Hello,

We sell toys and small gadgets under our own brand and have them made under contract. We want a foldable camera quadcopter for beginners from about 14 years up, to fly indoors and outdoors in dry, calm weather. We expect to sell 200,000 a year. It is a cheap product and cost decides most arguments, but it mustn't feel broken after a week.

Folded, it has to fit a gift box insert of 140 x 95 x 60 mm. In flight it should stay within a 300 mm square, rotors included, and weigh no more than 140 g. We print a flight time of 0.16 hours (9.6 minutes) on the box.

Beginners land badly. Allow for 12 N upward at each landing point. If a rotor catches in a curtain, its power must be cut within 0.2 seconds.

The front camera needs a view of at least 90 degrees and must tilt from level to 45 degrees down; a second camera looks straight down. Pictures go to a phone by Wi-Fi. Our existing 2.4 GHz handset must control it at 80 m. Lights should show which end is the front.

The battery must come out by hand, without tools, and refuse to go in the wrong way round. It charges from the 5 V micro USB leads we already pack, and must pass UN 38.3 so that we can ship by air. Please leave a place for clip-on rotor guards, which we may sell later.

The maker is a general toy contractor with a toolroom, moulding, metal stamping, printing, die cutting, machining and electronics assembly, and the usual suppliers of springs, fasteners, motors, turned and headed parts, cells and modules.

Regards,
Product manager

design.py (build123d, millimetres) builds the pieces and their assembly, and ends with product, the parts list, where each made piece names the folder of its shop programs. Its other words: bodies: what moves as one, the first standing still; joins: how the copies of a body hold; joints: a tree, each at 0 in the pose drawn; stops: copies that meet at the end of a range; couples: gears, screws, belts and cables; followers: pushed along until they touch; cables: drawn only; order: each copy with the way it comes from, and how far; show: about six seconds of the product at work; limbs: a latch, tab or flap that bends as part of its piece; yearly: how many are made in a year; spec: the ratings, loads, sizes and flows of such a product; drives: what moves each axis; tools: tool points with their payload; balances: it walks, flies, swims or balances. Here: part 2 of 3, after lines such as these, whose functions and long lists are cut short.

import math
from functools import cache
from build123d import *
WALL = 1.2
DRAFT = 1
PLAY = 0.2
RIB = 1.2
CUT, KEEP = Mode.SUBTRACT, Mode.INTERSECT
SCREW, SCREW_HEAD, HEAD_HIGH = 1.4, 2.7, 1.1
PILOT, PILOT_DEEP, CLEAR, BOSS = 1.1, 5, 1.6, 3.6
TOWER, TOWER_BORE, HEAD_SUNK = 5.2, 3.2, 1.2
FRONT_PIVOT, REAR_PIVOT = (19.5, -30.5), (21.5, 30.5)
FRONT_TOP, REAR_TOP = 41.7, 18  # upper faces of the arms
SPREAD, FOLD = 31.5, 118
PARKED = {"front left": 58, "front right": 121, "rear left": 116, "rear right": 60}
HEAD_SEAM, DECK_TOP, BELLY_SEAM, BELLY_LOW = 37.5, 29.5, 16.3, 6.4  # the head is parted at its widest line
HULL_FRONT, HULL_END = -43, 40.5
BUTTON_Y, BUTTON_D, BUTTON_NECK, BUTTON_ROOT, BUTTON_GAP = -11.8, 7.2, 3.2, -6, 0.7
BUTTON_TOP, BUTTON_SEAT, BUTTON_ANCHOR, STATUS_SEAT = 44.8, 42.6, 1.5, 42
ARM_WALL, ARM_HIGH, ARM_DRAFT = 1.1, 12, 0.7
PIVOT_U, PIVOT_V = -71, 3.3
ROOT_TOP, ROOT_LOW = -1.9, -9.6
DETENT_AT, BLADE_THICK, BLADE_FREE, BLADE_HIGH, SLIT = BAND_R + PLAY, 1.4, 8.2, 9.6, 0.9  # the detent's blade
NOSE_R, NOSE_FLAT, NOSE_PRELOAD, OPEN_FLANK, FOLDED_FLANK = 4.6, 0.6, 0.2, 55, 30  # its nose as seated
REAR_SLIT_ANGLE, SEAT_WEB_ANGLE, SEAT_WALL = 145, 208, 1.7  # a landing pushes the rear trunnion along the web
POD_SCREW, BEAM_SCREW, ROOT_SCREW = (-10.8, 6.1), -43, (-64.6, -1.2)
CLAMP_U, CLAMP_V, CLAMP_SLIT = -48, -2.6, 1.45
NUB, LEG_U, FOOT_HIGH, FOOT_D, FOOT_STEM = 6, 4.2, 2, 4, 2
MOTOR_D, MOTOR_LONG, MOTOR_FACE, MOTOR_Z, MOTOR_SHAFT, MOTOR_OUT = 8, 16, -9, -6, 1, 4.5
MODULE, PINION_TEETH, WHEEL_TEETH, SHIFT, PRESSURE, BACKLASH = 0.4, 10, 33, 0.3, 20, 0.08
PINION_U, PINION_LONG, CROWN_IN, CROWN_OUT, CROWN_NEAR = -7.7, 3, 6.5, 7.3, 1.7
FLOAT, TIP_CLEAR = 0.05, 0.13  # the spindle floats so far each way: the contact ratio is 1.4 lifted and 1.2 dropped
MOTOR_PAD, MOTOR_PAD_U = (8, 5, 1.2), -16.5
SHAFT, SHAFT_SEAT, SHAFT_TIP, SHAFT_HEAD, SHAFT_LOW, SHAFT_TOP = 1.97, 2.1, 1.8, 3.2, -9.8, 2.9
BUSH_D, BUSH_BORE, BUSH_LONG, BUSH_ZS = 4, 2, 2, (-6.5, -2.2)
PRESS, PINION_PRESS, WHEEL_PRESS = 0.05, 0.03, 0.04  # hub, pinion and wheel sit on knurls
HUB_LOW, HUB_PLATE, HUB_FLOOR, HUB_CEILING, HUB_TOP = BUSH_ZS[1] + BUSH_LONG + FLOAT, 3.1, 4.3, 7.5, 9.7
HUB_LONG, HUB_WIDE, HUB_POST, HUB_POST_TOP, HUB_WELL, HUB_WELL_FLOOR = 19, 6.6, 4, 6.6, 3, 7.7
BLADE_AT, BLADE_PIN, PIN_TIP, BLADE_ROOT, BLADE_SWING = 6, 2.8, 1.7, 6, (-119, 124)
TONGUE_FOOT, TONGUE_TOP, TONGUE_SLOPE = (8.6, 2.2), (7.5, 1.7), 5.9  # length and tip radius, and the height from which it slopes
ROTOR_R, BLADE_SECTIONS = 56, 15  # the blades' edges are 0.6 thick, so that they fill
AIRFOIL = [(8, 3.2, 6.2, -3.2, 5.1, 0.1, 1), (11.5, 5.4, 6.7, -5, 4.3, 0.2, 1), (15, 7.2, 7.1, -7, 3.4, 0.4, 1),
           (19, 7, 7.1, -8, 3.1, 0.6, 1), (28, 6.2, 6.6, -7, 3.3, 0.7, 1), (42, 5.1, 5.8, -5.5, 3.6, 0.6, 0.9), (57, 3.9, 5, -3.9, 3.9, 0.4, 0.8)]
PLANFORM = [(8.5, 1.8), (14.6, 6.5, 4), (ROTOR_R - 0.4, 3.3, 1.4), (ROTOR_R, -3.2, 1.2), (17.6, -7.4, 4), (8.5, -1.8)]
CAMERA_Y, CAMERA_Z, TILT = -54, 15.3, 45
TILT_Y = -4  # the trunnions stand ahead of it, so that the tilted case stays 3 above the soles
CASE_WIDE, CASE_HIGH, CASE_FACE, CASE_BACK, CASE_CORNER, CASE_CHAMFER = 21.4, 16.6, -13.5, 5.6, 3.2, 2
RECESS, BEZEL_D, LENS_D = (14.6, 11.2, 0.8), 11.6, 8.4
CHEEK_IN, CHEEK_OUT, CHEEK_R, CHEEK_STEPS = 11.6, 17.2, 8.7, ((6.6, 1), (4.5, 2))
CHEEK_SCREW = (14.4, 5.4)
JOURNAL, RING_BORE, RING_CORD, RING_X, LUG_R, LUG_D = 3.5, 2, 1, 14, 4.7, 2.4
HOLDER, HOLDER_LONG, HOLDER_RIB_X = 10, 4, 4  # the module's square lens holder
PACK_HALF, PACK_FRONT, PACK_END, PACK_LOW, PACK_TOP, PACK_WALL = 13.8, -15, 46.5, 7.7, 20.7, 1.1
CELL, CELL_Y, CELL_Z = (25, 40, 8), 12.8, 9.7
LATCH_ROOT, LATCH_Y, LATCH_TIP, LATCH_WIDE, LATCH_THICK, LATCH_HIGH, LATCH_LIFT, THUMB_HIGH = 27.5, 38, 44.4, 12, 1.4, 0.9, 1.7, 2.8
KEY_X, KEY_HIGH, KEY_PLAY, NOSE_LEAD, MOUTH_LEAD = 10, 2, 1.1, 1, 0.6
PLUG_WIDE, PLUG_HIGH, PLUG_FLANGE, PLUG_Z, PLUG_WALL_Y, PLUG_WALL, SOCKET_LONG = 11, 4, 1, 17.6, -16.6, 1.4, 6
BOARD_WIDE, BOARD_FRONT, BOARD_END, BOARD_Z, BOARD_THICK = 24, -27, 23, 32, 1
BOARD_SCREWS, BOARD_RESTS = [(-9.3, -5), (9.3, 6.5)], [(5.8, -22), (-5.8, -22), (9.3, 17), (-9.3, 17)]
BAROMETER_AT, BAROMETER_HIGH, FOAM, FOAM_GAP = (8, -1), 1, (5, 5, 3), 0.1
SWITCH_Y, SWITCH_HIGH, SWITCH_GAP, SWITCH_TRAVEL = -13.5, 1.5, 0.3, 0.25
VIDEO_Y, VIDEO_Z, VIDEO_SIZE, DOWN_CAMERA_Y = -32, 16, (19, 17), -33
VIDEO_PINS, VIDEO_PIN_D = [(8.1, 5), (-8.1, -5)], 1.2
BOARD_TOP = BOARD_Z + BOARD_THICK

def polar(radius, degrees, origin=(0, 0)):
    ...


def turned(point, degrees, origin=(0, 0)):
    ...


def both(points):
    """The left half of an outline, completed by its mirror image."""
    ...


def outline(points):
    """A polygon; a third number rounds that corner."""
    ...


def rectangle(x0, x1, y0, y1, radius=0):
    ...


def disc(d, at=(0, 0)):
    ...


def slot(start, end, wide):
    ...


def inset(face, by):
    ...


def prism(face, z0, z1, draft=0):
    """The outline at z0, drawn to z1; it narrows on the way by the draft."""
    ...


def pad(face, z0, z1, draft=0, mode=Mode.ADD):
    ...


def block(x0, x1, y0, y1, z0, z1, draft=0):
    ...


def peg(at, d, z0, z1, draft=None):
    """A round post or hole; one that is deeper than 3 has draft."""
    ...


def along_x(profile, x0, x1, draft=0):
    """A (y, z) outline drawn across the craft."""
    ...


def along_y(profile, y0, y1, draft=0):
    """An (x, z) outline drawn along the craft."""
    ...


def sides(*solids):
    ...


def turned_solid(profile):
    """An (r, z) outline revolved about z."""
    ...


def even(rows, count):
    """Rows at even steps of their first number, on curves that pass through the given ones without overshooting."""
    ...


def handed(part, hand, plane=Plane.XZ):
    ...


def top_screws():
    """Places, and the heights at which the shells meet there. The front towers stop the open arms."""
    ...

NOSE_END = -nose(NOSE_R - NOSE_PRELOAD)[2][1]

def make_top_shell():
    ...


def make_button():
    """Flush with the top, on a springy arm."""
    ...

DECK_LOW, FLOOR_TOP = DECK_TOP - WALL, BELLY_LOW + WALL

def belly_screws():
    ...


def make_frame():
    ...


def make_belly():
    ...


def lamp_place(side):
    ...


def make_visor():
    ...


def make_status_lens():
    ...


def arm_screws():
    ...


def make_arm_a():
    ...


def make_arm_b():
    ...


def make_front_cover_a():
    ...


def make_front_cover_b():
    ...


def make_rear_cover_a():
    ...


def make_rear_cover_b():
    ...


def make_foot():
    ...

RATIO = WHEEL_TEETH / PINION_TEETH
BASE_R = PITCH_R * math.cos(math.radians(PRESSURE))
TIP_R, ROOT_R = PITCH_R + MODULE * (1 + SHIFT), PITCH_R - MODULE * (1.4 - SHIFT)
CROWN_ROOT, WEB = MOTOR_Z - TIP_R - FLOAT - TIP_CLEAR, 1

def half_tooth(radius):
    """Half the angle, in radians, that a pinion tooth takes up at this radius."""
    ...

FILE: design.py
@cache
def make_pinion():
    with BuildPart() as pinion:
        with BuildSketch():
            with BuildLine():
                for k in range(PINION_TEETH):
                    def flank(radius, side, tooth=k):
                        return polar(radius, 360 * tooth / PINION_TEETH + side * math.degrees(half_tooth(radius)))
                    for side in (1, -1):
                        Line(flank(ROOT_R, side), flank(BASE_R, side))
                        ThreePointArc(flank(BASE_R, side), flank((BASE_R + TIP_R) / 2, side), flank(TIP_R, side))
                    ThreePointArc(flank(TIP_R, -1), flank(TIP_R, 0), flank(TIP_R, 1))
                    ThreePointArc(flank(ROOT_R, 1), flank(ROOT_R, 0, k + 0.5), flank(ROOT_R, -1, k + 1))
            make_face()
            Circle((MOTOR_SHAFT - PINION_PRESS) / 2, mode=CUT)
        extrude(amount=PINION_LONG, dir=(0, 0, 1))
    return pinion.part


@cache
def make_crown_wheel():
    def section(radius):
        """A crown tooth is a rack tooth whose pressure angle grows with the radius."""
        rolling = radius / RATIO
        slope = math.tan(math.acos(BASE_R / rolling))
        half = math.pi * radius / WHEEL_TEETH - rolling * half_tooth(rolling) - BACKLASH / 2
        tip = MOTOR_Z - FLOAT - max(CROWN_NEAR, BASE_R ** 2 / rolling)  # relieved at the inner end, where it would pass the pinion's involute
        low, high = ((half + (MOTOR_Z - FLOAT - rolling - z) * slope, z) for z in (CROWN_ROOT - 0.05, tip))
        return Wire.make_polygon([(radius, y, z) for y, z in both([low, high])])
    tooth = Solid.make_loft([section(radius) for radius in (CROWN_IN, (CROWN_IN + CROWN_OUT) / 2, CROWN_OUT)], ruled=True)
    bore, hub, top = (SHAFT_SEAT - WHEEL_PRESS) / 2, 2.2, BUSH_ZS[0] - FLOAT
    with BuildPart() as wheel:
        add(turned_solid([(bore, SHAFT_LOW), (hub, SHAFT_LOW), (hub, CROWN_ROOT - WEB), (CROWN_OUT + 0.1, CROWN_ROOT - WEB), (CROWN_OUT + 0.1, CROWN_ROOT),
                          (hub, CROWN_ROOT), (hub - 0.4, top), (bore, top)]))
        with PolarLocations(0, WHEEL_TEETH, 180 + 180 / WHEEL_TEETH):
            add(tooth)
        with PolarLocations(4.3, 5):
            add(peg((0, 0), 2.2, CROWN_ROOT - WEB, CROWN_ROOT), mode=CUT)
    return wheel.part


JOURNAL_LOW = BUSH_ZS[0] - 0.3


def shaft_profile(journal=SHAFT):
    """Head, the wheel's seat, the ground journal and the hub's seat."""
    return [(0, SHAFT_LOW - 0.8), (SHAFT_HEAD / 2 - 0.2, SHAFT_LOW - 0.8), (SHAFT_HEAD / 2, SHAFT_LOW - 0.6), (SHAFT_HEAD / 2, SHAFT_LOW), (SHAFT_SEAT / 2, SHAFT_LOW),
            (SHAFT_SEAT / 2, JOURNAL_LOW - 0.2), (journal / 2, JOURNAL_LOW), (journal / 2, HUB_LOW - 0.2), (SHAFT_TIP / 2, HUB_LOW),
            (SHAFT_TIP / 2, SHAFT_TOP - 0.3), (SHAFT_TIP / 2 - 0.2, SHAFT_TOP), (0, SHAFT_TOP)]


@cache
def make_rotor_shaft():
    with BuildPart() as shaft:
        add(turned_solid(shaft_profile()))
    return shaft.part


BUSH_CHAMFER = 0.2


@cache
def make_bush():
    with BuildPart() as bush:
        pad(disc(BUSH_D), 0, BUSH_LONG)
        chamfer(bush.edges().filter_by(GeomType.CIRCLE), BUSH_CHAMFER)
        pad(disc(BUSH_BORE), 0, BUSH_LONG, mode=CUT)
    return bush.part


@cache
def make_motor():
    with BuildPart() as can:
        pad(disc(MOTOR_D), 0, -MOTOR_LONG)
        chamfer(can.edges().filter_by(GeomType.CIRCLE), 0.3)
        pad(disc(MOTOR_SHAFT + 0.06), 0, 1 - MOTOR_LONG, mode=CUT)
    return can.part


@cache
def make_motor_pad():
    """Squeezed by a quarter, it holds the motor up in its cradle and keeps it from turning."""
    with BuildPart() as rubber:
        pad(rectangle(-MOTOR_PAD[0] / 2, MOTOR_PAD[0] / 2, -MOTOR_PAD[1] / 2, MOTOR_PAD[1] / 2), 0, MOTOR_PAD[2])
    return rubber.part


@cache
def make_motor_shaft():
    with BuildPart() as shaft:
        pad(disc(MOTOR_SHAFT), 1.05 - MOTOR_LONG, MOTOR_OUT)
    return shaft.part


# ---------------------------------------------------------------- rotors
def hub_plan(less=0):
    return rectangle(less - HUB_LONG / 2, HUB_LONG / 2 - less, less - HUB_WIDE / 2, HUB_WIDE / 2 - less, 3 - less)


@cache
def make_hub():
    with BuildPart() as hub:
        pad(hub_plan(), HUB_PLATE, HUB_FLOOR)
        add([peg((0, 0), 4.8, HUB_PLATE, HUB_LOW + 0.5), peg((0, 0), 3.2, HUB_LOW + 0.5, HUB_LOW), peg((0, 0), HUB_POST, HUB_FLOOR, HUB_POST_TOP)])
        add([peg((0, 0), SHAFT_TIP - PRESS, HUB_LOW, SHAFT_TOP, 0), peg((0, 0), PILOT, SHAFT_TOP, HUB_POST_TOP, 0)], mode=CUT)
        add([peg((side * BLADE_AT, 0), PIN_TIP + 0.15, HUB_PLATE, HUB_FLOOR) for side in (1, -1)], mode=CUT)
    return hub.part


@cache
def make_hub_cap():
    with BuildSketch() as pockets:
        add(hub_plan(0.95))
        Rectangle(HUB_LONG, 0.9, mode=CUT)
        Circle(HUB_WELL / 2 + 0.9, mode=CUT)
        with GridLocations(2 * BLADE_AT - 1, 1, 2, 1):
            Rectangle(0.9, HUB_WIDE, mode=CUT)
    with BuildPart() as cap:
        pad(hub_plan(), HUB_CEILING, HUB_CEILING + 1)
        pad(hub_plan(0.2), HUB_CEILING + 1, HUB_TOP)
        fillet(cap.edges().group_by(Axis.Z)[-1], 0.45)
        for pocket in pockets.faces():
            pad(pocket, HUB_TOP - 1.2, HUB_TOP, mode=CUT)
        add(peg((0, 0), HUB_POST, HUB_CEILING, HUB_POST_TOP))
        for side in (1, -1):
            add([peg((side * BLADE_AT, 0), BLADE_PIN, HUB_CEILING, HUB_FLOOR), peg((side * BLADE_AT, 0), PIN_TIP, HUB_FLOOR, HUB_PLATE + 0.1)])
        add([peg((0, 0), HUB_WELL, HUB_WELL_FLOOR, HUB_TOP), peg((0, 0), CLEAR, HUB_POST_TOP, HUB_WELL_FLOOR)], mode=CUT)
    return cap.part


def camber_line(radius, y0, z0, y1, z1, camber, lift):
    """A Bezier curve from the leading to the trailing edge; lift is its offset at the ends and in the middle."""
    edge, middle = lift
    points = [(y0, z0 + edge), (y0 + (y1 - y0) * 0.4, z0 + (z1 - z0) * 0.4 + 2 * (camber + middle) - edge), (y1, z1 + edge)]
    return [(radius, y, z) for y, z in points]


@cache
def blade():
    """It turns anticlockwise, and lies along +x from the rotor's axis."""
    sections = []
    for *row, thick in even(AIRFOIL, BLADE_SECTIONS):
        upper, lower = camber_line(*row, (0.3, thick / 2)), camber_line(*row, (-0.3, -thick / 2))
        sections.append(Wire([Edge.make_bezier(*upper), Edge.make_line(upper[-1], lower[-1]), Edge.make_bezier(*lower[::-1]), Edge.make_line(lower[0], upper[0])]))
    half = BLADE_ROOT / 2
    def tongue(z, long, tip):
        points = [(BLADE_AT, -half, z), (BLADE_AT + long - tip, -tip, z), (BLADE_AT + long, 0, z), (BLADE_AT + long - tip, tip, z), (BLADE_AT, half, z), (BLADE_AT - half, 0, z)]
        return Wire([Edge.make_line(*points[:2]), Edge.make_three_point_arc(*points[1:4]), Edge.make_line(*points[3:5]), Edge.make_three_point_arc(*points[4:], points[0])])
    with BuildPart() as part:
        add(Solid.make_loft(sections))
        pad(outline(PLANFORM), 0, 12, mode=KEEP)
        add(Solid.make_loft([tongue(HUB_FLOOR + 0.1, *TONGUE_FOOT), tongue(TONGUE_SLOPE, *TONGUE_FOOT), tongue(HUB_CEILING - 0.1, *TONGUE_TOP)], ruled=True))
        add(peg((BLADE_AT, 0), BLADE_PIN + PLAY, HUB_FLOOR, HUB_CEILING, 0), mode=CUT)
    return part.part


def make_blade_a():
    return handed(blade(), -1)


def make_blade_b():
    return handed(blade(), 1)


# ---------------------------------------------------------------- front camera
def case_plan(less=0):
    return rectangle(less - CASE_WIDE / 2, CASE_WIDE / 2 - less, less - CASE_HIGH / 2, CASE_HIGH / 2 - less, CASE_CORNER - less)


def case_face():
    """The outside has chamfered corners."""
    x, z = CASE_WIDE / 2, CASE_HIGH / 2
    return outline(both([(x - CASE_CHAMFER, -z, 1.5), (x, CASE_CHAMFER - z, 1.5), (x, z - CASE_CHAMFER, 1.5), (x - CASE_CHAMFER, z, 1.5)]))


def case_room(wall):
    return along_y(case_plan(wall + 0.1), CASE_BACK + 1, CASE_FACE + RECESS[2] + wall, 0.6)


@cache
def make_camera_case():
    wide, high, deep = RECESS
    with BuildPart() as case:
        add([along_y(case_face(), TILT_Y, CASE_FACE, DRAFT), along_y(case_face(), TILT_Y, CASE_BACK, 0.6)])
        fillet(case.edges().group_by(Axis.Y)[0], 0.5)
        add([case_room(WALL), along_y(rectangle(-wide / 2, wide / 2, -high / 2, high / 2, 1.8), CASE_FACE, CASE_FACE + deep, 15)], mode=CUT)
        add(along_y(disc(LENS_D + PLAY), CASE_FACE, CASE_FACE + 3), mode=CUT)
        seat = CASE_FACE + deep + WALL
        for way in (1, -1):  # four ribs on the holder's flats level the horizon
            rib = rectangle(HOLDER_RIB_X - RIB / 2, HOLDER_RIB_X + RIB / 2, way * HOLDER / 2, way * (CASE_HIGH / 2 - 0.8))
            add(sides(along_y(rib, seat, seat + HOLDER_LONG - 0.2, 0.6)))
        start, axis = CASE_WIDE / 2 - 0.5, (TILT_Y, 0)  # trunnions and the lugs that limit the tilt
        add(sides(along_x(disc(JOURNAL, axis), start, RING_X - RING_CORD / 2 - 0.1), along_x(disc(RING_BORE + 0.1, axis), start, RING_X + 1.2),
                  along_x(disc(LUG_D, (TILT_Y, -LUG_R)), start - 0.5, CHEEK_IN + 1.4)))
    return case.part


@cache
def make_camera_back():
    with BuildPart() as back:
        add([along_y(inset(case_face(), 0.1), CASE_BACK, CASE_BACK + 1.15), along_y(case_plan(WALL + 0.2), CASE_BACK, CASE_BACK - 1.2)])
        add(along_y(case_plan(WALL + 1.35), CASE_BACK, CASE_BACK - 1.2), mode=CUT)
        add(along_y(slot((-2.6, 0), (2.6, 0), 1.6), CASE_BACK, CASE_BACK + 1.15), mode=CUT)
    return back.part


@cache
def make_bezel():
    floor = CASE_FACE + RECESS[2]
    with BuildPart() as bezel:
        add(along_y(disc(BEZEL_D), floor, floor - 1.1))
        add(along_y(disc(LENS_D + 0.1), floor, floor - 1.1), mode=CUT)
        chamfer(bezel.edges().filter_by(GeomType.CIRCLE).group_by(Axis.Y)[0], 0.3)
        add(block(-7, 7, floor - 2, floor + 1, 0.25 - RECESS[1] / 2, RECESS[1] / 2 - 0.25), mode=KEEP)
    return bezel.part


@cache
def make_front_camera():
    seat = CASE_FACE + RECESS[2] + WALL
    with BuildPart() as camera:
        add(Plane.XZ * turned_solid([(0, -seat), (LENS_D / 2, -seat), (LENS_D / 2, -CASE_FACE - 0.5), (2.8, -CASE_FACE - 0.1), (2.2, -CASE_FACE - 0.6), (1.2, -CASE_FACE - 0.2, 2), (0, -CASE_FACE - 0.2)]))
        add([block(-HOLDER / 2, HOLDER / 2, seat, seat + HOLDER_LONG, -HOLDER / 2, HOLDER / 2), block(-6, 6, seat + HOLDER_LONG, seat + HOLDER_LONG + 1, -5.5, 5.5)])
    return camera.part


def cheek_plan(wall=0):
    """Seen from the side: a disc with a tail that ends on the hull's front wall."""
    radius, tail = CHEEK_R - wall, HULL_FRONT - CAMERA_Y - wall
    with BuildSketch() as sketch:
        with BuildLine():
            ThreePointArc((0, radius), (-radius, 0), (0, -radius))
            Polyline((0, -radius), (tail + 0.08, -radius), (tail - 0.1, radius), (0, radius))
        make_face()
    return sketch.face()


def cheek_screw_hole(start=-CHEEK_R - 1):
    tail = HULL_FRONT - CAMERA_Y
    return [along_y(disc(TOWER_BORE - 0.2, CHEEK_SCREW), tail - 2.5, start, -0.6), along_y(disc(CLEAR, CHEEK_SCREW), tail - 2.5, tail + 0.5)]


def cheek_pins(grow=0):
    """The trunnion's hole, and a hollow behind the raised middle."""
    return [along_x(disc(RING_BORE + 0.4 + grow, (TILT_Y, 0)), CHEEK_IN, CHEEK_OUT - 0.2 + grow / 2, 0.6), along_x(disc(3.2 + grow, (1.6, 0.6)), CHEEK_IN, CHEEK_OUT + 0.8 + grow / 2, 0.6)]


@cache
def cheek():
    seat, axis = RING_BORE + 1.7 * RING_CORD, (TILT_Y, 0)
    tail = HULL_FRONT - CAMERA_Y
    with BuildPart() as part:
        add(along_x(cheek_plan(), CHEEK_IN, CHEEK_OUT, 0.6))
        rim = part.faces().sort_by(Axis.X)[-1].edges()
        fillet(rim - rim.sort_by(Axis.Y)[-1:], 0.8)
        for radius, high in CHEEK_STEPS:
            add(along_x(disc(2 * radius), CHEEK_OUT - 0.5, CHEEK_OUT + high))
            fillet(part.faces().sort_by(Axis.X)[-1].edges(), 0.5)
        # The hollow inner side
        with BuildSketch() as hollow:
            add(cheek_plan(WALL))
            add([rectangle(-12, 12, CHEEK_SCREW[1] - 2.6, 12), disc(seat + 2.2, axis), rectangle(-12, TILT_Y + 2, 0, 12)], mode=CUT)
            add(rectangle(-12, TILT_Y - LUG_D / 2, -12, 12), mode=CUT)  # the lug stops on this wall and on the rib
            add(outline([turned(p, TILT - 90, axis) for p in ((0, LUG_D / 2), (15, LUG_D / 2), (15, LUG_D / 2 + RIB), (0, LUG_D / 2 + RIB))]), mode=CUT)
        add([along_x(pocket, CHEEK_IN, CHEEK_OUT - WALL, 0.6) for pocket in hollow.faces()], mode=CUT)
        add([along_x(disc(seat, axis), CHEEK_IN, RING_X + RING_CORD / 2 + 0.1), *cheek_pins()], mode=CUT)
        add(along_x(rectangle(tail - 0.5, tail + 1.2, BELLY_SEAM - CAMERA_Z + 0.05, BELLY_SEAM - CAMERA_Z + 1.55), CHEEK_IN, CHEEK_SCREW[0] - 0.1))  # key
        add(cheek_screw_hole(), mode=CUT)
    return part.part


def make_left_cheek():
    return handed(cheek(), 1, Plane.YZ)


def make_right_cheek():
    return handed(cheek(), -1, Plane.YZ)


# ---------------------------------------------------------------- battery module
PACK_RIM = PACK_TOP - PACK_WALL
CHARGER_Y, CHARGER_Z, CHARGER_WIDE, CHARGER_LONG, USB_WIDE, USB_HIGH = 39.7, 16, 18, 11, 7.6, 2.6  # micro USB socket
CHARGER_STOP = CHARGER_Y - CHARGER_LONG / 2 - 0.05


def pack_plan(wall=0):
    return rectangle(wall - PACK_HALF, PACK_HALF - wall, PACK_FRONT + wall, PACK_END - wall, 2 - wall)


def pack_notches():
    return [block(-PLUG_WIDE / 2 - 0.05, PLUG_WIDE / 2 + 0.05, PACK_FRONT - 1, PACK_FRONT + 2, PLUG_Z - PLUG_HIGH / 2, 24, -0.6),
            block(-USB_WIDE / 2 - 0.1, USB_WIDE / 2 + 0.1, PACK_END - 2, PACK_END + 1, PACK_RIM - USB_HIGH - 0.05, 24)]


def pack_lead(z, rise):
    """What the lead-in takes off the pack's nose."""
    return along_x(outline([(PACK_FRONT, z), (PACK_FRONT + 2 * abs(rise), z), (PACK_FRONT, z + rise)]), -PACK_HALF, PACK_HALF)


@cache
def make_battery_case():
    floor, half = PACK_LOW + PACK_WALL, LATCH_WIDE / 2
    with BuildPart() as case:
        pad(pack_plan(), PACK_RIM, PACK_LOW, 0.5)
        pad(pack_plan(PACK_WALL - 0.1), PACK_RIM, floor, 0.5, CUT)
        add(along_x(outline([(PACK_FRONT + 0.9, floor), (PACK_FRONT + 2.6, floor), (PACK_FRONT + 0.9, floor + 0.85)]), 1.5 - PACK_HALF, PACK_HALF - 1.5))
        add(pack_lead(PACK_LOW, NOSE_LEAD), mode=CUT)
        add(sides(block(7.2, PACK_HALF - 0.5, CHARGER_STOP - RIB, CHARGER_STOP, floor, CHARGER_Z + 1, 0.5)))  # these take the USB plug's push to the side walls
        add(sides(block(8, 9, -7, 31, floor, CELL_Z), block(7.2, 7.2 + RIB, CHARGER_STOP - 0.5, PACK_END - 0.5, floor, CHARGER_Z, 0.5),
                  block(3, 4, PACK_FRONT + 0.9, PACK_FRONT + SOCKET_LONG + 0.5, floor, PLUG_Z - PLUG_HIGH / 2, 0.5)))
        add(block(-6, 6, PACK_FRONT + SOCKET_LONG + 0.1, PACK_FRONT + SOCKET_LONG + 1.3, floor, PLUG_Z + 1, 0.5))  # backs the socket and shields the cell from it
        add(pack_notches(), mode=CUT)
        add(block(-half - SLIT, half + SLIT, LATCH_ROOT, LATCH_TIP + SLIT, PACK_LOW, floor).cut(block(-half, half, LATCH_ROOT, LATCH_TIP, PACK_LOW, floor)), mode=CUT)
        add([block(-half, half, LATCH_ROOT - 4, LATCH_TIP, PACK_LOW, PACK_LOW + LATCH_THICK),
             block(0.5 - PACK_HALF, PACK_HALF - 0.5, LATCH_ROOT - RIB - 0.2, LATCH_ROOT, floor, CELL_Z)])  # the latch's tongue, and a rib across its root
        add(along_x(outline([(LATCH_Y - 2.4, PACK_LOW), (LATCH_Y - 0.4, PACK_LOW - LATCH_HIGH), (LATCH_Y, PACK_LOW - LATCH_HIGH), (LATCH_Y, PACK_LOW)]), -half, half))
        add(along_x(outline([(LATCH_TIP - 2.4, PACK_LOW), (LATCH_TIP - 2.2, PACK_LOW - THUMB_HIGH, 0.5), (LATCH_TIP - 0.1, PACK_LOW - THUMB_HIGH, 0.5), (LATCH_TIP, PACK_LOW)]), -half, half))  # thumb pad
        add(block(-2, 2, LATCH_TIP - 1.6, LATCH_TIP - 0.2, floor, CHARGER_Z - LATCH_LIFT, 0.6))  # meets the charger board before the latch is overbent
    return case.part


@cache
def make_battery_lid():
    with BuildPart() as lid:
        pad(pack_plan(), PACK_RIM, PACK_TOP)
        chamfer(lid.edges().group_by(Axis.Z)[-1], 0.4)
        add(pack_lead(PACK_TOP, -MOUTH_LEAD), mode=CUT)
        add(block(KEY_X - RIB / 2, KEY_X + RIB / 2, PACK_FRONT + 0.1, PACK_END - 1, PACK_TOP - 0.7, PACK_TOP + KEY_HIGH, DRAFT))  # the key: any other way round, the pack is refused at the mouth
        add(block(-6, 6, CHARGER_STOP - RIB + 0.05, CHARGER_STOP, PACK_RIM, CHARGER_Z - 0.5, 0.5))  # shields the cell from the charger board's edge
        add(sides(block(PACK_HALF - 2.1, PACK_HALF - 1.1, PACK_FRONT + 3, PACK_END - 3, PACK_RIM, PACK_RIM - 1),
                  *(block(7, 11, y, y + 1, PACK_RIM, PACK_RIM - 1) for y in (PACK_FRONT + 1.1, PACK_END - 2.1))))
        add([block(-6, 6, CELL_Y + y, CELL_Y + y + RIB, PACK_RIM, CELL_Z + CELL[2] + 0.6) for y in (-14, 13)])
        add(peg((6, PACK_END - 4), 1.5, PACK_RIM, PACK_TOP), mode=CUT)  # over the charging lamp
    return lid.part


@cache
def make_cell():
    with BuildPart() as cell:
        add(block(-CELL[0] / 2, CELL[0] / 2, CELL_Y - CELL[1] / 2, CELL_Y + CELL[1] / 2, CELL_Z, CELL_Z + CELL[2]))
        fillet(cell.edges().filter_by(Axis.Y), 1.5)
    return cell.part


@cache
def make_charger():
    with BuildPart() as charger:
        add(block(-CHARGER_WIDE / 2, CHARGER_WIDE / 2, CHARGER_Y - CHARGER_LONG / 2, CHARGER_Y + CHARGER_LONG / 2, CHARGER_Z, CHARGER_Z + 1))
        add(block(-USB_WIDE / 2, USB_WIDE / 2, PACK_END - 5.5, PACK_END - 0.2, CHARGER_Z + 1, CHARGER_Z + 1 + USB_HIGH))
        add(block(-3.45, 3.45, PACK_END - 4, PACK_END, CHARGER_Z + 1.4, CHARGER_Z + 3.25), mode=CUT)
        add([block(x - 2, x + 2, CHARGER_Y - 4.5, CHARGER_Y - 0.5, CHARGER_Z + 1, CHARGER_Z + 2.4) for x in (-5, 0, 5)])
    return charger.part


CONTACT_XS, CONTACT = (1.25, 3.75), (0.6, 2.4, 4.4)  # a blade connector of pitch 2.5, two blades a pole


@cache
def make_battery_socket():
    low, high, (thick, tall, long) = PLUG_Z - PLUG_HIGH / 2, PLUG_Z + PLUG_HIGH / 2, CONTACT
    with BuildPart() as socket:
        add(block(-PLUG_WIDE / 2, PLUG_WIDE / 2, PACK_FRONT, PACK_FRONT + SOCKET_LONG, low, high))
        add(block(-PLUG_WIDE / 2 - PLUG_FLANGE, PLUG_WIDE / 2 + PLUG_FLANGE, PACK_FRONT + PACK_WALL, PACK_FRONT + 2.2, low, high))
        add(sides(*(block(x - thick / 2 - 0.01, x + thick / 2 + 0.01, PACK_FRONT, PACK_FRONT + long + 0.6, PLUG_Z - tall / 2 - 0.3, PLUG_Z + tall / 2 + 0.3) for x in CONTACT_XS)), mode=CUT)
    return socket.part


@cache
def make_battery_plug():
    low, high, half, (thick, tall, long) = PLUG_Z - PLUG_HIGH / 2, PLUG_Z + PLUG_HIGH / 2, PLUG_WIDE / 2 + PLUG_FLANGE, CONTACT
    with BuildPart() as plug:
        add(block(-half, half, PLUG_WALL_Y - 2.6, PLUG_WALL_Y + 1.5, low, high))
        add(sides(block(PLUG_WIDE / 2, half, PLUG_WALL_Y - PLUG_WALL / 2, PLUG_WALL_Y + PLUG_WALL / 2, low, high)), mode=CUT)
        add(sides(*(block(x - thick / 2, x + thick / 2, PLUG_WALL_Y, PACK_FRONT + long, PLUG_Z - tall / 2, PLUG_Z + tall / 2) for x in CONTACT_XS)))
    return plug.part


# ---------------------------------------------------------------- electronics and small bought parts
BOARD_CORNER, BOARD_HOLE = 2, 1.7
BATTERY_PADS, ANTENNA_PAD = [(1.6, -20.6), (-1.6, -20.6)], (0, 21.4)  # holes for soldered leads, plus first
# Keyed upright sockets of the PicoBlade pattern: poles, the middle of the row of pins, and its turn. Motors, lamps and video differ in their poles.
POLE_PITCH, SOCKET_ENDS, SOCKET_FRONT, SOCKET_BACK, SOCKET_HIGH, SOCKET_WALL, SOCKET_FLOOR, MATED_HIGH = 1.25, 1.5, -1.15, 2.05, 4.2, 0.45, 1.6, 5.6
PLUG_GRIP = 0.02
MOTOR_X, FRONT_ROW, REAR_ROW = 8.6, -24.2, 20.2
SOCKETS = {"front left": (2, (MOTOR_X, FRONT_ROW), 180), "front right": (2, (-MOTOR_X, FRONT_ROW), 0), "rear left": (2, (MOTOR_X, REAR_ROW), 180), "rear right": (2, (-MOTOR_X, REAR_ROW), 0),
           "lamps": (3, (-9.8, -9.9), 270), "video": (4, (0, FRONT_ROW), 180)}


def poles_of(name):
    """The pins of a socket on the board, pin 1 first."""
    poles, at, turn = SOCKETS[name]
    return [polar((k - (poles - 1) / 2) * POLE_PITCH, turn, at) for k in range(poles)]


def socket_plan(poles, less=0):
    half = (poles - 1) * POLE_PITCH / 2 + SOCKET_ENDS - less
    return rectangle(-half, half, SOCKET_FRONT + less, SOCKET_BACK - less)


def socket_keys(poles):
    """Two ribs on one face of the plug, in slots of the socket."""
    x = (poles - 1) * POLE_PITCH / 2 + 0.4
    return sides(block(x, x + 0.5, SOCKET_BACK - SOCKET_WALL, SOCKET_BACK, SOCKET_FLOOR, SOCKET_HIGH))


@cache
def make_lead_socket(poles):
    with BuildPart() as socket:
        pad(socket_plan(poles), 0, SOCKET_HIGH)
        add([prism(socket_plan(poles, SOCKET_WALL), SOCKET_FLOOR, SOCKET_HIGH), *socket_keys(poles)], mode=CUT)
    return socket.part


@cache
def make_lead_plug(poles):
    with BuildPart() as plug:
        add([prism(socket_plan(poles, SOCKET_WALL - PLUG_GRIP), SOCKET_FLOOR, SOCKET_HIGH), *socket_keys(poles)])
        pad(socket_plan(poles), SOCKET_HIGH, MATED_HIGH)
    return plug.part


@cache
def make_flight_board():
    with BuildPart() as board:
        pad(rectangle(-BOARD_WIDE / 2, BOARD_WIDE / 2, BOARD_FRONT, BOARD_END, BOARD_CORNER), 0, BOARD_THICK)
        add([peg(at, BOARD_HOLE, 0, BOARD_THICK) for at in BOARD_SCREWS], mode=CUT)
    return board.part


@cache
def make_power_switch():
    with BuildPart() as switch:
        add(block(-2.6, 2.6, -2.6, 2.6, 0, 1))
        add(peg((0, 0), 2.06, 0.4, 1), mode=CUT)
    return switch.part


@cache
def make_switch_plunger():
    with BuildPart() as plunger:
        add(peg((0, 0), 2, 0.65, SWITCH_HIGH))
    return plunger.part


@cache
def make_barometer():
    with BuildPart() as sensor:
        add(block(-1.25, 1.25, -1, 1, 0, BAROMETER_HIGH))
    return sensor.part


@cache
def make_foam_pad():
    with BuildPart() as foam:
        pad(rectangle(-FOAM[0] / 2, FOAM[0] / 2, -FOAM[1] / 2, FOAM[1] / 2), 0, FOAM[2])
    return foam.part


RIBBON_SOCKET_Y, RIBBON_SOCKET_HIGH = -4.5, 4.6


@cache
def make_video_board():
    wide, long = VIDEO_SIZE
    with BuildPart() as board:
        add([block(-wide / 2, wide / 2, -long / 2, long / 2, 0, 0.8), block(-1, 7, -3, 5, 0.8, 1.8), block(-8, -3, -2, 3, 0.8, 2.2),
             block(-4, 4, long / 2 - 3, long / 2, 0, -1.2), block(-wide / 2, -4, 4.5, long / 2, 0.8, 3.6)])
        add(block(-4, 4, RIBBON_SOCKET_Y - 1, RIBBON_SOCKET_Y + 1, 0.8, RIBBON_SOCKET_HIGH))  # upright, under the deck's window
        add([peg(at, VIDEO_PIN_D + 0.1, 0, 0.8) for at in VIDEO_PINS], mode=CUT)
    return board.part


@cache
def make_down_camera():
    with BuildPart() as camera:
        add([block(-4, 4, -4, 4, 0, 4), peg((0, 0), 5, 0, -1)])
    return camera.part

@cache
def make_lamp():
    with BuildPart() as lamp:
        add([turned_solid([(0, 0), (2.9, 0), (2.9, 1), (2.5, 1), (2.5, 8.6, 2.45), (0, 8.6)]), *sides(peg((1.25, 0), 0.5, 0, -4, 0))])
    return lamp.part


@cache
def make_friction_ring():
    with BuildPart() as ring:
        Torus((RING_BORE + RING_CORD) / 2, RING_CORD / 2)
    return ring.part


@cache
def make_screw(length):
    with BuildPart() as screw:
        add(turned_solid([(0, HEAD_HIGH), (SCREW_HEAD / 2, HEAD_HIGH, 0.5), (SCREW_HEAD / 2, 0), (SCREW / 2, 0), (SCREW / 2, 1.1 - length), (0.15, -length), (0, -length)]))
        add([block(-x, x, -y, y, 0.5, HEAD_HIGH) for x, y in ((0.75, 0.17), (0.17, 0.75))], mode=CUT)
    return screw.part


# ---------------------------------------------------------------- where things stand
CORNERS = ["front left", "front right", "rear left", "rear right"]
SIDE = dict(zip(CORNERS, (1, -1, 1, -1)))
HAND = dict(zip(CORNERS, (1, -1, -1, 1)))  # +1 turns clockwise, seen from above


def is_rear(corner):
    return corner.startswith("rear")


def pivot_of(corner):
    x, y = REAR_PIVOT if is_rear(corner) else FRONT_PIVOT
    return SIDE[corner] * x, y, REAR_TOP if is_rear(corner) else FRONT_TOP


def heading(corner):
    left = SPREAD if is_rear(corner) else -SPREAD
    return left if SIDE[corner] > 0 else 180 - left


def arm_place(corner):
    return Location(pivot_of(corner), (0, 0, heading(corner))) * Location((-PIVOT_U, -HAND[corner] * PIVOT_V, 0))


def rotor_place(corner, turn=0):
    return Location(arm_place(corner).position, (0, 0, PARKED[corner] + turn))


def motor_place(corner, u=MOTOR_FACE):
    return arm_place(corner) * Location((u, 0, MOTOR_Z), (0, 90, 0))


def foot_place(corner):
    return arm_place(corner) * Location((0, 0, -REAR_TOP) if is_rear(corner) else (LEG_U, 0, -FRONT_TOP))


HERE, CAMERA = Location(), Location((0, CAMERA_Y, CAMERA_Z))
UPWARD, REARWARD = (180, 0, 0), (90, 0, 0)
SWITCH_PLACE = Location((0, SWITCH_Y, BOARD_TOP))
SOCKET_PLACE = {name: Location((*at, BOARD_TOP), (0, 0, turn)) for name, (_, at, turn) in SOCKETS.items()}

if __name__ == "__main__":
    A, B = [c for c in CORNERS if HAND[c] > 0], [c for c in CORNERS if HAND[c] < 0]
    assembly = Compound(children=[
        HERE * make_frame(),  # Frame-1
        HERE * make_top_shell(),  # Top shell-1
        HERE * make_belly(),  # Belly cover-1
        HERE * make_visor(),  # Visor-1
        HERE * make_button(),  # Button-1
        HERE * make_status_lens(),  # Status lens-1
        *[lamp_place(side) * make_lamp() for side in (1, -1)],  # Lamp
        *[arm_place(c) * make_arm_a() for c in A],  # Arm A
        *[arm_place(c) * make_arm_b() for c in B],  # Arm B
        arm_place("front left") * make_front_cover_a(),  # Front cover A-1
        arm_place("front right") * make_front_cover_b(),  # Front cover B-1
        arm_place("rear left") * make_rear_cover_b(),  # Rear cover B-1
        arm_place("rear right") * make_rear_cover_a(),  # Rear cover A-1
        *[foot_place(c) * make_foot() for c in CORNERS],  # Foot
        *[motor_place(c) * make_motor() for c in CORNERS],  # Motor
        *[motor_place(c) * make_motor_shaft() for c in CORNERS],  # Motor shaft
        *[arm_place(c) * Location((MOTOR_PAD_U, 0, ARM_WALL - ARM_HIGH)) * make_motor_pad() for c in CORNERS],  # Motor pad
        *[motor_place(c, PINION_U) * make_pinion() for c in CORNERS],  # Pinion
        *[arm_place(c) * make_crown_wheel() for c in CORNERS],  # Crown wheel
        *[arm_place(c) * make_rotor_shaft() for c in CORNERS],  # Rotor shaft
        *[arm_place(c) * Location((0, 0, z)) * make_bush() for c in CORNERS for z in BUSH_ZS],  # Bush
        *[rotor_place(c) * make_hub() for c in CORNERS],  # Hub
        *[rotor_place(c) * make_hub_cap() for c in CORNERS],  # Hub cap
        *[rotor_place(c, turn) * make_blade_a() for c in A for turn in (0, 180)],  # Blade A
        *[rotor_place(c, turn) * make_blade_b() for c in B for turn in (0, 180)],  # Blade B
        *[rotor_place(c) * Location((0, 0, HUB_WELL_FLOOR)) * make_screw(4) for c in CORNERS],  # Hub screw
        *[arm_place(c) * Location((u, HAND[c] * v, z), UPWARD) * make_screw(5) for c in CORNERS for u, v, z in arm_screws()],  # Arm screw
        CAMERA * make_camera_case(),  # Camera case-1
        CAMERA * make_camera_back(),  # Camera back-1
        CAMERA * make_bezel(),  # Bezel-1
        CAMERA * make_front_camera(),  # Front camera-1
        CAMERA * make_left_cheek(),  # Left cheek-1
        CAMERA * make_right_cheek(),  # Right cheek-1
        *[CAMERA * Location((side * RING_X, TILT_Y, 0), (0, 90, 0)) * make_friction_ring() for side in (1, -1)],  # Friction ring
        *[Location((side * CHEEK_SCREW[0], HULL_FRONT - 2.5, CAMERA_Z + CHEEK_SCREW[1]), REARWARD) * make_screw(6) for side in (1, -1)],  # Cheek screw
        *[Location((*at, z - WALL), UPWARD) * make_screw(5) for *at, z in top_screws()],  # Shell screw
        *[Location((*at, BELLY_SEAM - WALL), UPWARD) * make_screw(5) for at in belly_screws()],  # Belly screw
        Location((0, 0, BOARD_Z)) * make_flight_board(),  # Flight board-1
        *[Location((*at, BOARD_TOP)) * make_screw(4) for at in BOARD_SCREWS],  # Board screw
        *[SOCKET_PLACE[c] * make_lead_socket(2) for c in CORNERS],  # Motor socket
        *[SOCKET_PLACE[c] * make_lead_plug(2) for c in CORNERS],  # Motor plug
        SOCKET_PLACE["lamps"] * make_lead_socket(3),  # Lamp socket-1
        SOCKET_PLACE["lamps"] * make_lead_plug(3),  # Lamp plug-1
        SOCKET_PLACE["video"] * make_lead_socket(4),  # Video socket-1
        SOCKET_PLACE["video"] * make_lead_plug(4),  # Video plug-1
        SWITCH_PLACE * make_power_switch(),  # Power switch-1
        SWITCH_PLACE * make_switch_plunger(),  # Switch plunger-1
        Location((*BAROMETER_AT, BOARD_TOP)) * make_barometer(),  # Barometer-1
        Location((*BAROMETER_AT, BOARD_TOP + FOAM_GAP)) * make_foam_pad(),  # Foam pad-1
        Location((0, VIDEO_Y, VIDEO_Z)) * make_video_board(),  # Video board-1
        Location((0, DOWN_CAMERA_Y, FLOOR_TOP)) * make_down_camera(),  # Down camera-1
        HERE * make_battery_plug(),  # Battery plug-1
        HERE * make_battery_case(),  # Battery case-1
        HERE * make_battery_lid(),  # Battery lid-1
        HERE * make_cell(),  # Cell-1
        HERE * make_charger(),  # Charger board-1
        HERE * make_battery_socket(),  # Battery socket-1
    ])


SILVER, BLACK = "#c6c7c9 plastic", "#262626 plastic"


def made(name, material="ABS", finish=SILVER):
    return {name: {"folder": name.lower().replace(" ", "_"), "material": material, "finish": finish}}


def bought(name, what, finish, grams, **more):
    return {name: {"bought": what, "finish": finish, "grams": grams, **more}}


def copies(name, count):
    return [f"{name}-{k + 1}" for k in range(count)]


def parts_of(corner):
    """The copies at one corner."""
    k, letter = CORNERS.index(corner), "A" if HAND[corner] > 0 else "B"
    named = {name: f"{name}-{k + 1}" for name in ("Foot", "Motor", "Motor pad", "Motor shaft", "Pinion", "Crown wheel", "Rotor shaft", "Hub", "Hub cap", "Hub screw")}
    rear = is_rear(corner)
    return named | {"Arm": f"Arm {letter}-{1 + rear}", "Cover": f"{'Rear' if rear else 'Front'} cover {letter}-1", "Bushes": copies("Bush", 8)[2 * k:2 * k + 2],
                    "Screws": copies("Arm screw", 16)[4 * k:4 * k + 4], "Blades": copies(f"Blade {letter}", 4)[2 * rear:2 * rear + 2]}


def on(place, *point):
    return [round(v, 3) for v in (place * Location(point)).position]


def way(place, *direction):
    return [round(b - a, 3) for a, b in zip(on(place, 0, 0, 0), on(place, *direction))]


MOTOR = "coreless brushed motor 816, 3.7 V 2 A, 50000 rpm, 0.6 ohm, knurled shaft 1, half of them clockwise (red and blue leads) and half anticlockwise (white and black)"
SWITCH = "tactile switch 5.2 x 5.2 x 1.5 SMD, 12 V 50 mA"
pieces = {}
for name in ("Frame", "Top shell", "Belly cover", "Arm A", "Arm B", "Front cover A", "Front cover B", "Rear cover A", "Rear cover B",
             "Button", "Camera case", "Camera back", "Left cheek", "Right cheek", "Battery case", "Battery lid"):
    pieces |= made(name)
pieces |= made("Hub", "PA6", BLACK) | made("Hub cap", "PA6", BLACK) | made("Bezel", "ABS", BLACK)
for name in ("Blade A", "Blade B"):
    pieces |= made(name, "PP", "#333333 plastic")
for name in ("Visor", "Status lens"):
    pieces |= made(name, "PC", "#1b74b8 plastic")
for name in ("Foot", "Motor pad"):
    pieces |= made(name, "rubber EPDM", "black rubber")
pieces |= made("Pinion", "PA6", "white plastic") | made("Crown wheel", "acetal (POM)", "white plastic")
pieces |= {"Rotor shaft": {"folder": "rotor_shaft", "material": "stainless steel 304", "finish": "stainless steel"},
           "Flight board": {"folder": "flight_board", "material": "FR4", "finish": "green plastic"},
           "Lamp": {"bought": "LED 5", "finish": "white plastic"}, "Friction ring": {"bought": "ORING 2x1"},
           "Board screw": {"bought": "TAPPING 1.4x4"}, "Hub screw": {"bought": "TAPPING 1.4x4", "finish": "blackened steel"}, "Cheek screw": {"bought": "TAPPING 1.4x6", "finish": "blackened steel"}}
pieces |= {name: {"bought": "TAPPING 1.4x5"} for name in ("Arm screw", "Shell screw", "Belly screw")}
pieces |= bought("Bush", "oil-filled sintered bronze bush 2 x 4 x 2", "bronze", 0.12, material="sintered bronze")
for name, poles in (("Motor", 2), ("Lamp", 3), ("Video", 4)):
    pieces |= bought(f"{name} socket", f"keyed upright board socket, {poles} poles at 1.25, 2.5 A", "white plastic", round(0.03 * poles, 2))
    pieces |= bought(f"{name} plug", f"keyed crimp plug, {poles} poles at 1.25, 2.5 A", "white plastic", round(0.015 * poles, 3))
pieces |= bought("Motor", MOTOR, "steel", 3.4) | bought("Motor shaft", MOTOR, "steel", 0.12)
pieces |= bought("Power switch", SWITCH, "steel", 0.08) | bought("Switch plunger", SWITCH, "brass", 0.02)
pieces |= bought("Barometer", "BMP280 pressure sensor", "steel", 0.01) | made("Foam pad", "foam", "black foam")
pieces |= bought("Front camera", "camera module with 110 degree lens and ribbon, 2.8 V", "#3b3626 plastic", 1)
pieces |= bought("Down camera", "camera module 720p 8 x 8 with ribbon, 2.8 V", "black plastic", 0.4)
pieces |= bought("Video board", "Wi-Fi video module for two cameras, 3.7 V 0.3 A", "green plastic", 1.6)
pieces |= bought("Cell", "lithium polymer pouch cell 802540, 3.7 V 800 mAh 25C, with thermistor", "aluminium", 16)
pieces |= bought("Charger board", "micro USB charging and protection module for one lithium cell, 5 V in, 15 A out, trips at 30 A, thermistor input", "blue plastic", 1)
pieces |= bought("Battery plug", "battery plug, 4 blades at 2.5, two a pole, 15 A, 30 A for 1 s", "black plastic", 0.45)
pieces |= bought("Battery socket", "battery socket, 4 contacts at 2.5, two a pole, 15 A, 30 A for 1 s", "black plastic", 0.45)

UP, DOWN, AHEAD, ASTERN = [0, 0, 1], [0, 0, -1], [0, -1, 0], [0, 1, 0]
DETENT_TRAVEL, LATCH_TRAVEL, BUTTON_TRAVEL = 4.7, 5.4, 2.4  # degrees about their roots
LEAD_SOCKETS, LEAD_PLUGS = ([*copies(f"Motor {half}", 4), f"Lamp {half}-1", f"Video {half}-1"] for half in ("socket", "plug"))
STOWED_BLADES = [(90, -90), (86, -98)]  # front and rear
bodies = {"fuselage": ["Frame-1"], "camera": ["Camera case-1", "Camera back-1", "Bezel-1", "Front camera-1", *copies("Friction ring", 2)],
          "battery": ["Battery case-1", "Battery lid-1", "Cell-1", "Charger board-1", "Battery socket-1"], "plunger": ["Switch plunger-1"]}
joins = [*([ring, "Camera case-1", "press"] for ring in copies("Friction ring", 2)),  # the rings are stretched over their trunnions
         ["Button-1", "Top shell-1", "glue"], ["Status lens-1", "Top shell-1", "glue"], ["Lamp-1", "Visor-1", "glue"], ["Lamp-2", "Visor-1", "glue"],
         ["Power switch-1", "Flight board-1", "solder"], ["Barometer-1", "Flight board-1", "solder"],
         ["Foam pad-1", "Top shell-1", "glue"], ["Video board-1", "Belly cover-1", "glue"], ["Cell-1", "Battery case-1", "glue"],  # these three and the motor pads stick by adhesive tape
         ["Down camera-1", "Belly cover-1", "glue"],
         *([socket, "Flight board-1", "solder"] for socket in LEAD_SOCKETS), *([plug, socket, "press"] for plug, socket in zip(LEAD_PLUGS, LEAD_SOCKETS)),  # the plugs lock by friction
         ["Camera back-1", "Camera case-1", "glue"], ["Bezel-1", "Camera case-1", "glue"], ["Front camera-1", "Camera case-1", "glue"],
         ["Battery lid-1", "Battery case-1", "weld"]]  # ultrasonically, on a ridge that melts away and isn't drawn
joints, stops, couples, drives, limbs, followers, arm_groups = [], [], [], [], [], [], []


def put(names, direction=None, travel=25):
    step = {"put": [names] if isinstance(names, str) else list(names)}
    return step | {"from": direction, "travel": travel} if direction else step


def stowed(corner):
    """For folding, the hub is turned square to its arm and both blades are laid back along it."""
    turn = HAND[corner] * (PARKED[corner] - heading(corner)) % 180 - 90
    ahead = math.sin(math.radians(HAND[corner] * (PARKED[corner] - heading(corner)) - turn)) < 0
    angles = STOWED_BLADES[is_rear(corner)]
    return {f"{corner} rotor": turn} | {f"{corner} blade {k + 1}": angle for k, angle in enumerate(angles if ahead else angles[::-1])}


for corner in CORNERS:
    part, place, hand, rear, side = parts_of(corner), arm_place(corner), HAND[corner], is_rear(corner), SIDE[corner]
    arm_body, rotor, motor, fold = (f"{corner} {name}" for name in ("arm", "rotor", "motor", "fold"))
    seat = "Belly cover-1" if rear else "Frame-1"
    bodies |= {arm_body: [part["Arm"], part["Cover"], part["Foot"], part["Motor"], part["Motor pad"], *part["Bushes"], *part["Screws"]],
               rotor: [part[name] for name in ("Rotor shaft", "Crown wheel", "Hub", "Hub cap", "Hub screw")], motor: [part["Motor shaft"], part["Pinion"]]}
    joins += [[part["Foot"], part["Cover"], "snap"], [part["Motor pad"], part["Cover"], "glue"], [part["Pinion"], part["Motor shaft"], "press"],
              [part["Crown wheel"], part["Rotor shaft"], "press"], [part["Hub"], part["Rotor shaft"], "press"], *([bush, part["Arm"], "press"] for bush in part["Bushes"])]
    behind = corner.replace("front", "rear")
    joints += [{"name": fold, "type": "hinge", "on": "fuselage", "moves": arm_body, "at": list(pivot_of(corner)), "axis": [0, 0, hand], "range": [0, FOLD],
                "after": stowed(corner) | ({} if rear else stowed(behind) | {f"{behind} fold": FOLD}), "holds_by": [seat, part["Arm"]], "lifted": True},
               {"name": rotor, "type": "hinge", "on": arm_body, "moves": rotor, "at": on(place, 0, 0, 0), "axis": [0, 0, -hand]},
               {"name": motor, "type": "hinge", "on": arm_body, "moves": motor, "at": on(place, MOTOR_FACE, 0, MOTOR_Z), "axis": way(place, hand, 0, 0)}]
    for k, name in enumerate(part["Blades"]):
        blade_body = f"{corner} blade {k + 1}"
        bodies[blade_body] = [name]
        joints.append({"name": blade_body, "type": "hinge", "on": rotor, "moves": blade_body, "at": on(rotor_place(corner, 180 * k), BLADE_AT, 0, HUB_FLOOR),
                       "axis": [0, 0, -hand], "range": list(BLADE_SWING), "holds_by": "load"})  # spin holds a blade straight; at rest it lies where it is left
    stops += [{"joint": fold, "at": angle, "between": [part["Arm"], seat]} for angle in (0, FOLD)]
    couples.append({"follows": motor, "drive": rotor, "ratio": RATIO, "between": [part["Pinion"], part["Crown wheel"]]})
    # Through 33 : 10 the rotor hovers at 7400 rpm on 1.3 A; at full throttle it turns 9400 rpm on 2 A and 3.8 mN m, for 48 g of thrust; it stalls at 10 mN m
    drives.append({"joint": rotor, "by": [part["Motor"], part["Motor shaft"]], "rated": 0.0038, "peak": 0.01, "speed": 56400})
    x, y, top = pivot_of(corner)
    face, toward_root, floor = abs(x) - DETENT_AT, -1 if rear else 1, BELLY_LOW if rear else DECK_LOW
    corners = [[side * (face - BLADE_THICK - 0.4), y - toward_root * (NOSE_END + 0.4), floor - 0.2],
               [side * (abs(x) - NOSE_R + NOSE_PRELOAD + 0.05), y + toward_root * (BLADE_FREE - 0.1), floor + BLADE_HIGH + 0.2]]
    limbs.append({"name": f"{corner} detent", "of": seat, "box": [list(map(min, *corners)), list(map(max, *corners))],
                  "at": [side * (face - BLADE_THICK / 2), y + toward_root * BLADE_FREE, top + ROOT_LOW], "axis": [0, 0, -hand], "range": [0, DETENT_TRAVEL]})
    followers.append({"joint": f"{corner} detent", "between": [f"{corner} detent", part["Arm"]], "toward": -1})
    arm_groups += [{"group": f"{corner} motor unit", "steps": [put([part["Motor"], part["Motor shaft"]]), put(part["Pinion"], way(place, 1, 0, 0), 8)]},
                   {"group": f"{corner} spindle", "steps": [put(part["Rotor shaft"]), put(part["Crown wheel"], UP, 18)]},
                   {"group": f"{corner} cover unit", "steps": [put(part["Cover"]), put(part["Motor pad"], UP, 8), put(part["Foot"], DOWN, 8)]},
                   {"group": f"{corner} arm unit", "steps": [
                       put(part["Arm"]), put(part["Bushes"][0], DOWN, 12), put(part["Bushes"][1], UP, 8), put(f"@{corner} motor unit", DOWN, 16), put(f"@{corner} spindle", DOWN, 20),
                       put(part["Hub"], UP, 8),  # pressed home while the arm is open, with an anvil under the shaft's head and a feeler for the float
                       put(f"@{corner} cover unit", DOWN, 12), put(part["Screws"], DOWN, 10), put(part["Blades"], UP, 8), put(part["Hub cap"], UP, 10), put(part["Hub screw"], UP, 10)]}]

joints += [{"name": "camera tilt", "type": "hinge", "on": "fuselage", "moves": "camera", "at": [0, CAMERA_Y + TILT_Y, CAMERA_Z], "axis": [1, 0, 0], "range": [0, TILT],
            "holds_by": ["Friction ring-1", "Left cheek-1"]},  # the right ring and cheek grip alike
           {"name": "battery", "type": "slide", "on": "fuselage", "moves": "battery", "at": [0, PACK_END, PACK_LOW], "axis": ASTERN, "range": [0, HULL_END - PACK_FRONT + 1],
            "comes_out": True, "after": {"battery latch": LATCH_TRAVEL}, "holds_by": ["Battery case-1", "Belly cover-1"]},
           {"name": "switch", "type": "slide", "on": "fuselage", "moves": "plunger", "at": on(SWITCH_PLACE, 0, 0, SWITCH_HIGH), "axis": DOWN, "range": [0, SWITCH_TRAVEL],
            "holds_by": ["Switch plunger-1", "Power switch-1"]}]  # the switch's own dome pushes the plunger back
stops += [*({"joint": "camera tilt", "at": angle, "between": ["Camera case-1", "Left cheek-1"]} for angle in (0, TILT)),
          {"joint": "battery", "at": 0, "between": ["Battery case-1", "Belly cover-1"]}]
limbs += [{"name": "battery latch", "of": "Battery case-1", "at": [0, LATCH_ROOT, PACK_LOW + LATCH_THICK / 2], "axis": [1, 0, 0], "range": [0, LATCH_TRAVEL],
           "box": [[-LATCH_WIDE / 2 - 0.4, LATCH_ROOT, PACK_LOW - THUMB_HIGH - 0.3], [LATCH_WIDE / 2 + 0.4, LATCH_TIP + 0.4, CHARGER_Z - 1]]},
          {"name": "power button", "of": "Button-1", "at": [0, BUTTON_ANCHOR - 2, BUTTON_SEAT - WALL / 2], "axis": [1, 0, 0], "range": [0, BUTTON_TRAVEL],
           "box": [[-BUTTON_D / 2 - 0.1, BUTTON_Y - BUTTON_D / 2 - 0.1, BOARD_TOP + 1], [BUTTON_D / 2 + 0.1, BUTTON_ANCHOR - 2, 46]]}]
followers.append({"joint": "switch", "between": ["Switch plunger-1", "power button"], "toward": -1})

order = [*arm_groups,
         {"group": "flight unit", "steps": [put("Flight board-1"), put(["Power switch-1", "Switch plunger-1"], UP, 5), put("Barometer-1", UP, 5), put(LEAD_SOCKETS, UP, 5)]},
         {"group": "lights", "steps": [put("Visor-1"), put(copies("Lamp", 2), ASTERN, 12)]},
         {"group": "top", "steps": [put("Top shell-1"), put(["Status lens-1", "Button-1", "Foam pad-1"], DOWN, 18)]},
         {"group": "camera unit", "steps": [put("Camera case-1"), put("Front camera-1", ASTERN), put("Bezel-1", AHEAD, 5), put("Camera back-1", ASTERN, 5),
                                            put("Friction ring-1", [1, 0, 0], 5), put("Friction ring-2", [-1, 0, 0], 5), put("Left cheek-1", [1, 0, 0], 8), put("Right cheek-1", [-1, 0, 0], 8)]},
         {"group": "belly", "steps": [put("Belly cover-1"), put("Down camera-1", UP, 16), put("Video board-1", UP, 10)]},
         {"group": "pack", "steps": [put("Battery case-1"), put("Cell-1", UP, 14), put("Charger board-1", UP, 8), put("Battery socket-1", UP, 8), put("Battery lid-1", UP, 6)]},
         # The battery plug hangs on the flight board's leads: it goes through the deck's front window, and then up into its fork
         put("Frame-1"), put("@flight unit", UP, 12), put(copies("Board screw", 2), UP, 12), put("Battery plug-1", DOWN, 5),
         # The rear motors' plugs, the video plug and the camera's ribbon are led up through the deck's windows
         put("@rear left arm unit", DOWN, 15), put("@rear right arm unit", DOWN, 15), put("@camera unit", AHEAD, 35), put(copies("Cheek screw", 2), AHEAD),
         put("@belly", DOWN, 15), put(copies("Belly screw", 6), DOWN, 18),
         # All leads and the ribbon are plugged in from above, before the top shell closes
         put("@front left arm unit", UP, 15), put("@front right arm unit", UP, 15), put("@lights", UP, 15), put(LEAD_PLUGS, UP, 10),
         put("@top", UP), put(copies("Shell screw", 4), DOWN, 35), put("@pack", ASTERN, 60)]

# The electrics
# Cell rail, 3.7 V: cell (20 A) > protection and charger board > socket > plug (each 15 A, 30 A for a second) > 20 AWG leads > J1 of the flight board.
#   It carries 4.1 A in hover, 8.5 A at full throttle, 14 A in a throttle step on a full cell, and 22 A for 0.1 s if all four rotors stall.
# Motors, 2 A each at full throttle and 5.3 A stalled: from the cell rail through the sockets J2 to J5, switched low by Q1 to Q4 (5 A, 20 A in a pulse) over shunts of 10 milliohm,
#   with 3 A freewheel diodes. Two leads run through each hollow trunnion; their crimped ends go into the plug afterwards.
#   Seen from its shaft, a motor turns against the sense of its rotor seen from above. The A arms (clockwise rotors) take anticlockwise motors, white to plus on pin 1;
#   the B arms take clockwise motors, red to plus on pin 1.
# Logic rail, 3.0 V, 40 mA, from U5: processor, receiver, inertial sensor, barometer and power key, all on the board.
# Switched rail, 3.7 V, 0.35 A, by Q5 and Q6: the nose lamps on J6, the video board and its two cameras on J7.
# The processor reads each shunt while its switch is on. Over 4 A for 0.1 s is a blocked rotor: it turns Q1 to Q4 off, as on the power key and the handset's stop;
#   their pull-downs keep them off. On a low cell or a lost signal it flashes the lamps, sinks under power by the barometer, and stops the motors on the ground.
cables = []


def cable(d, colour, *through):
    cables.append({"d": d, "finish": f"{colour} plastic", "through": [[body, list(at), list(toward)] for body, at, toward in through]})


def fixed(*stations):
    return [("fuselage", at, toward) for at, toward in stations]


PLUG_TOP, POWER_LEAD = BOARD_TOP + MATED_HIGH, 1.8
for corner in CORNERS:
    place, hand, side, limb, (x, y, top) = arm_place(corner), HAND[corner], SIDE[corner], f"{corner} arm", pivot_of(corner)
    inboard = way(place, -1, 0, 0)
    for colour, gap, pole in zip(("white", "black") if hand > 0 else ("red", "blue"), (0.42, -0.42), poles_of(corner)):
        lane = gap if is_rear(corner) else -gap
        in_beam = [(MOTOR_FACE - MOTOR_LONG, 3 * gap, MOTOR_Z - 1), (BEAM_SCREW, gap - 3.3, MOTOR_Z), (CLAMP_U, gap * 0.85 + CLAMP_V, MOTOR_Z), (ROOT_SCREW[0] + 0.6, gap + 1.85, MOTOR_Z + 0.5)]
        along = [(limb, on(place, u, hand * v, z), inboard) for u, v, z in in_beam]
        along += [(limb, on(place, PIVOT_U, hand * (PIVOT_V + gap), ROOT_TOP - 1.2), UP), *fixed(((x, y + lane, top - 1), UP))]
        if is_rear(corner):
            slit_x, slit_y = turned((3, -lane), REAR_SLIT_ANGLE, REAR_PIVOT)
            along += fixed(((side * slit_x, slit_y, top + 2.4), (-side * 0.8, 0.55, 0.4)), ((side * 14, 33 + lane, 24), (-side, 0, 0.4)), ((side * 6, 32 + lane, 25.6), (-side, -0.5, 0)),
                           ((side * 2, 27 + lane, DECK_TOP), UP), ((side * 3.6, 24 + lane, PLUG_TOP), (side * 0.3, -0.3, 1)))
        else:
            along += fixed(((x - side * 2.8, y + lane, top + 1.3), (-side, 0, 0)), ((side * 9, y + lane, 42), (-side, 0, -0.3)), ((side * 5.6, y + lane, 38), (0, 0.3, -1)),
                           ((pole[0] - side * 0.6, FRONT_ROW - 4.2, 37.4), (side * 0.3, 0.6, 0.8)))
        cable(0.7, colour, *along, *fixed(((*pole, PLUG_TOP), DOWN)))
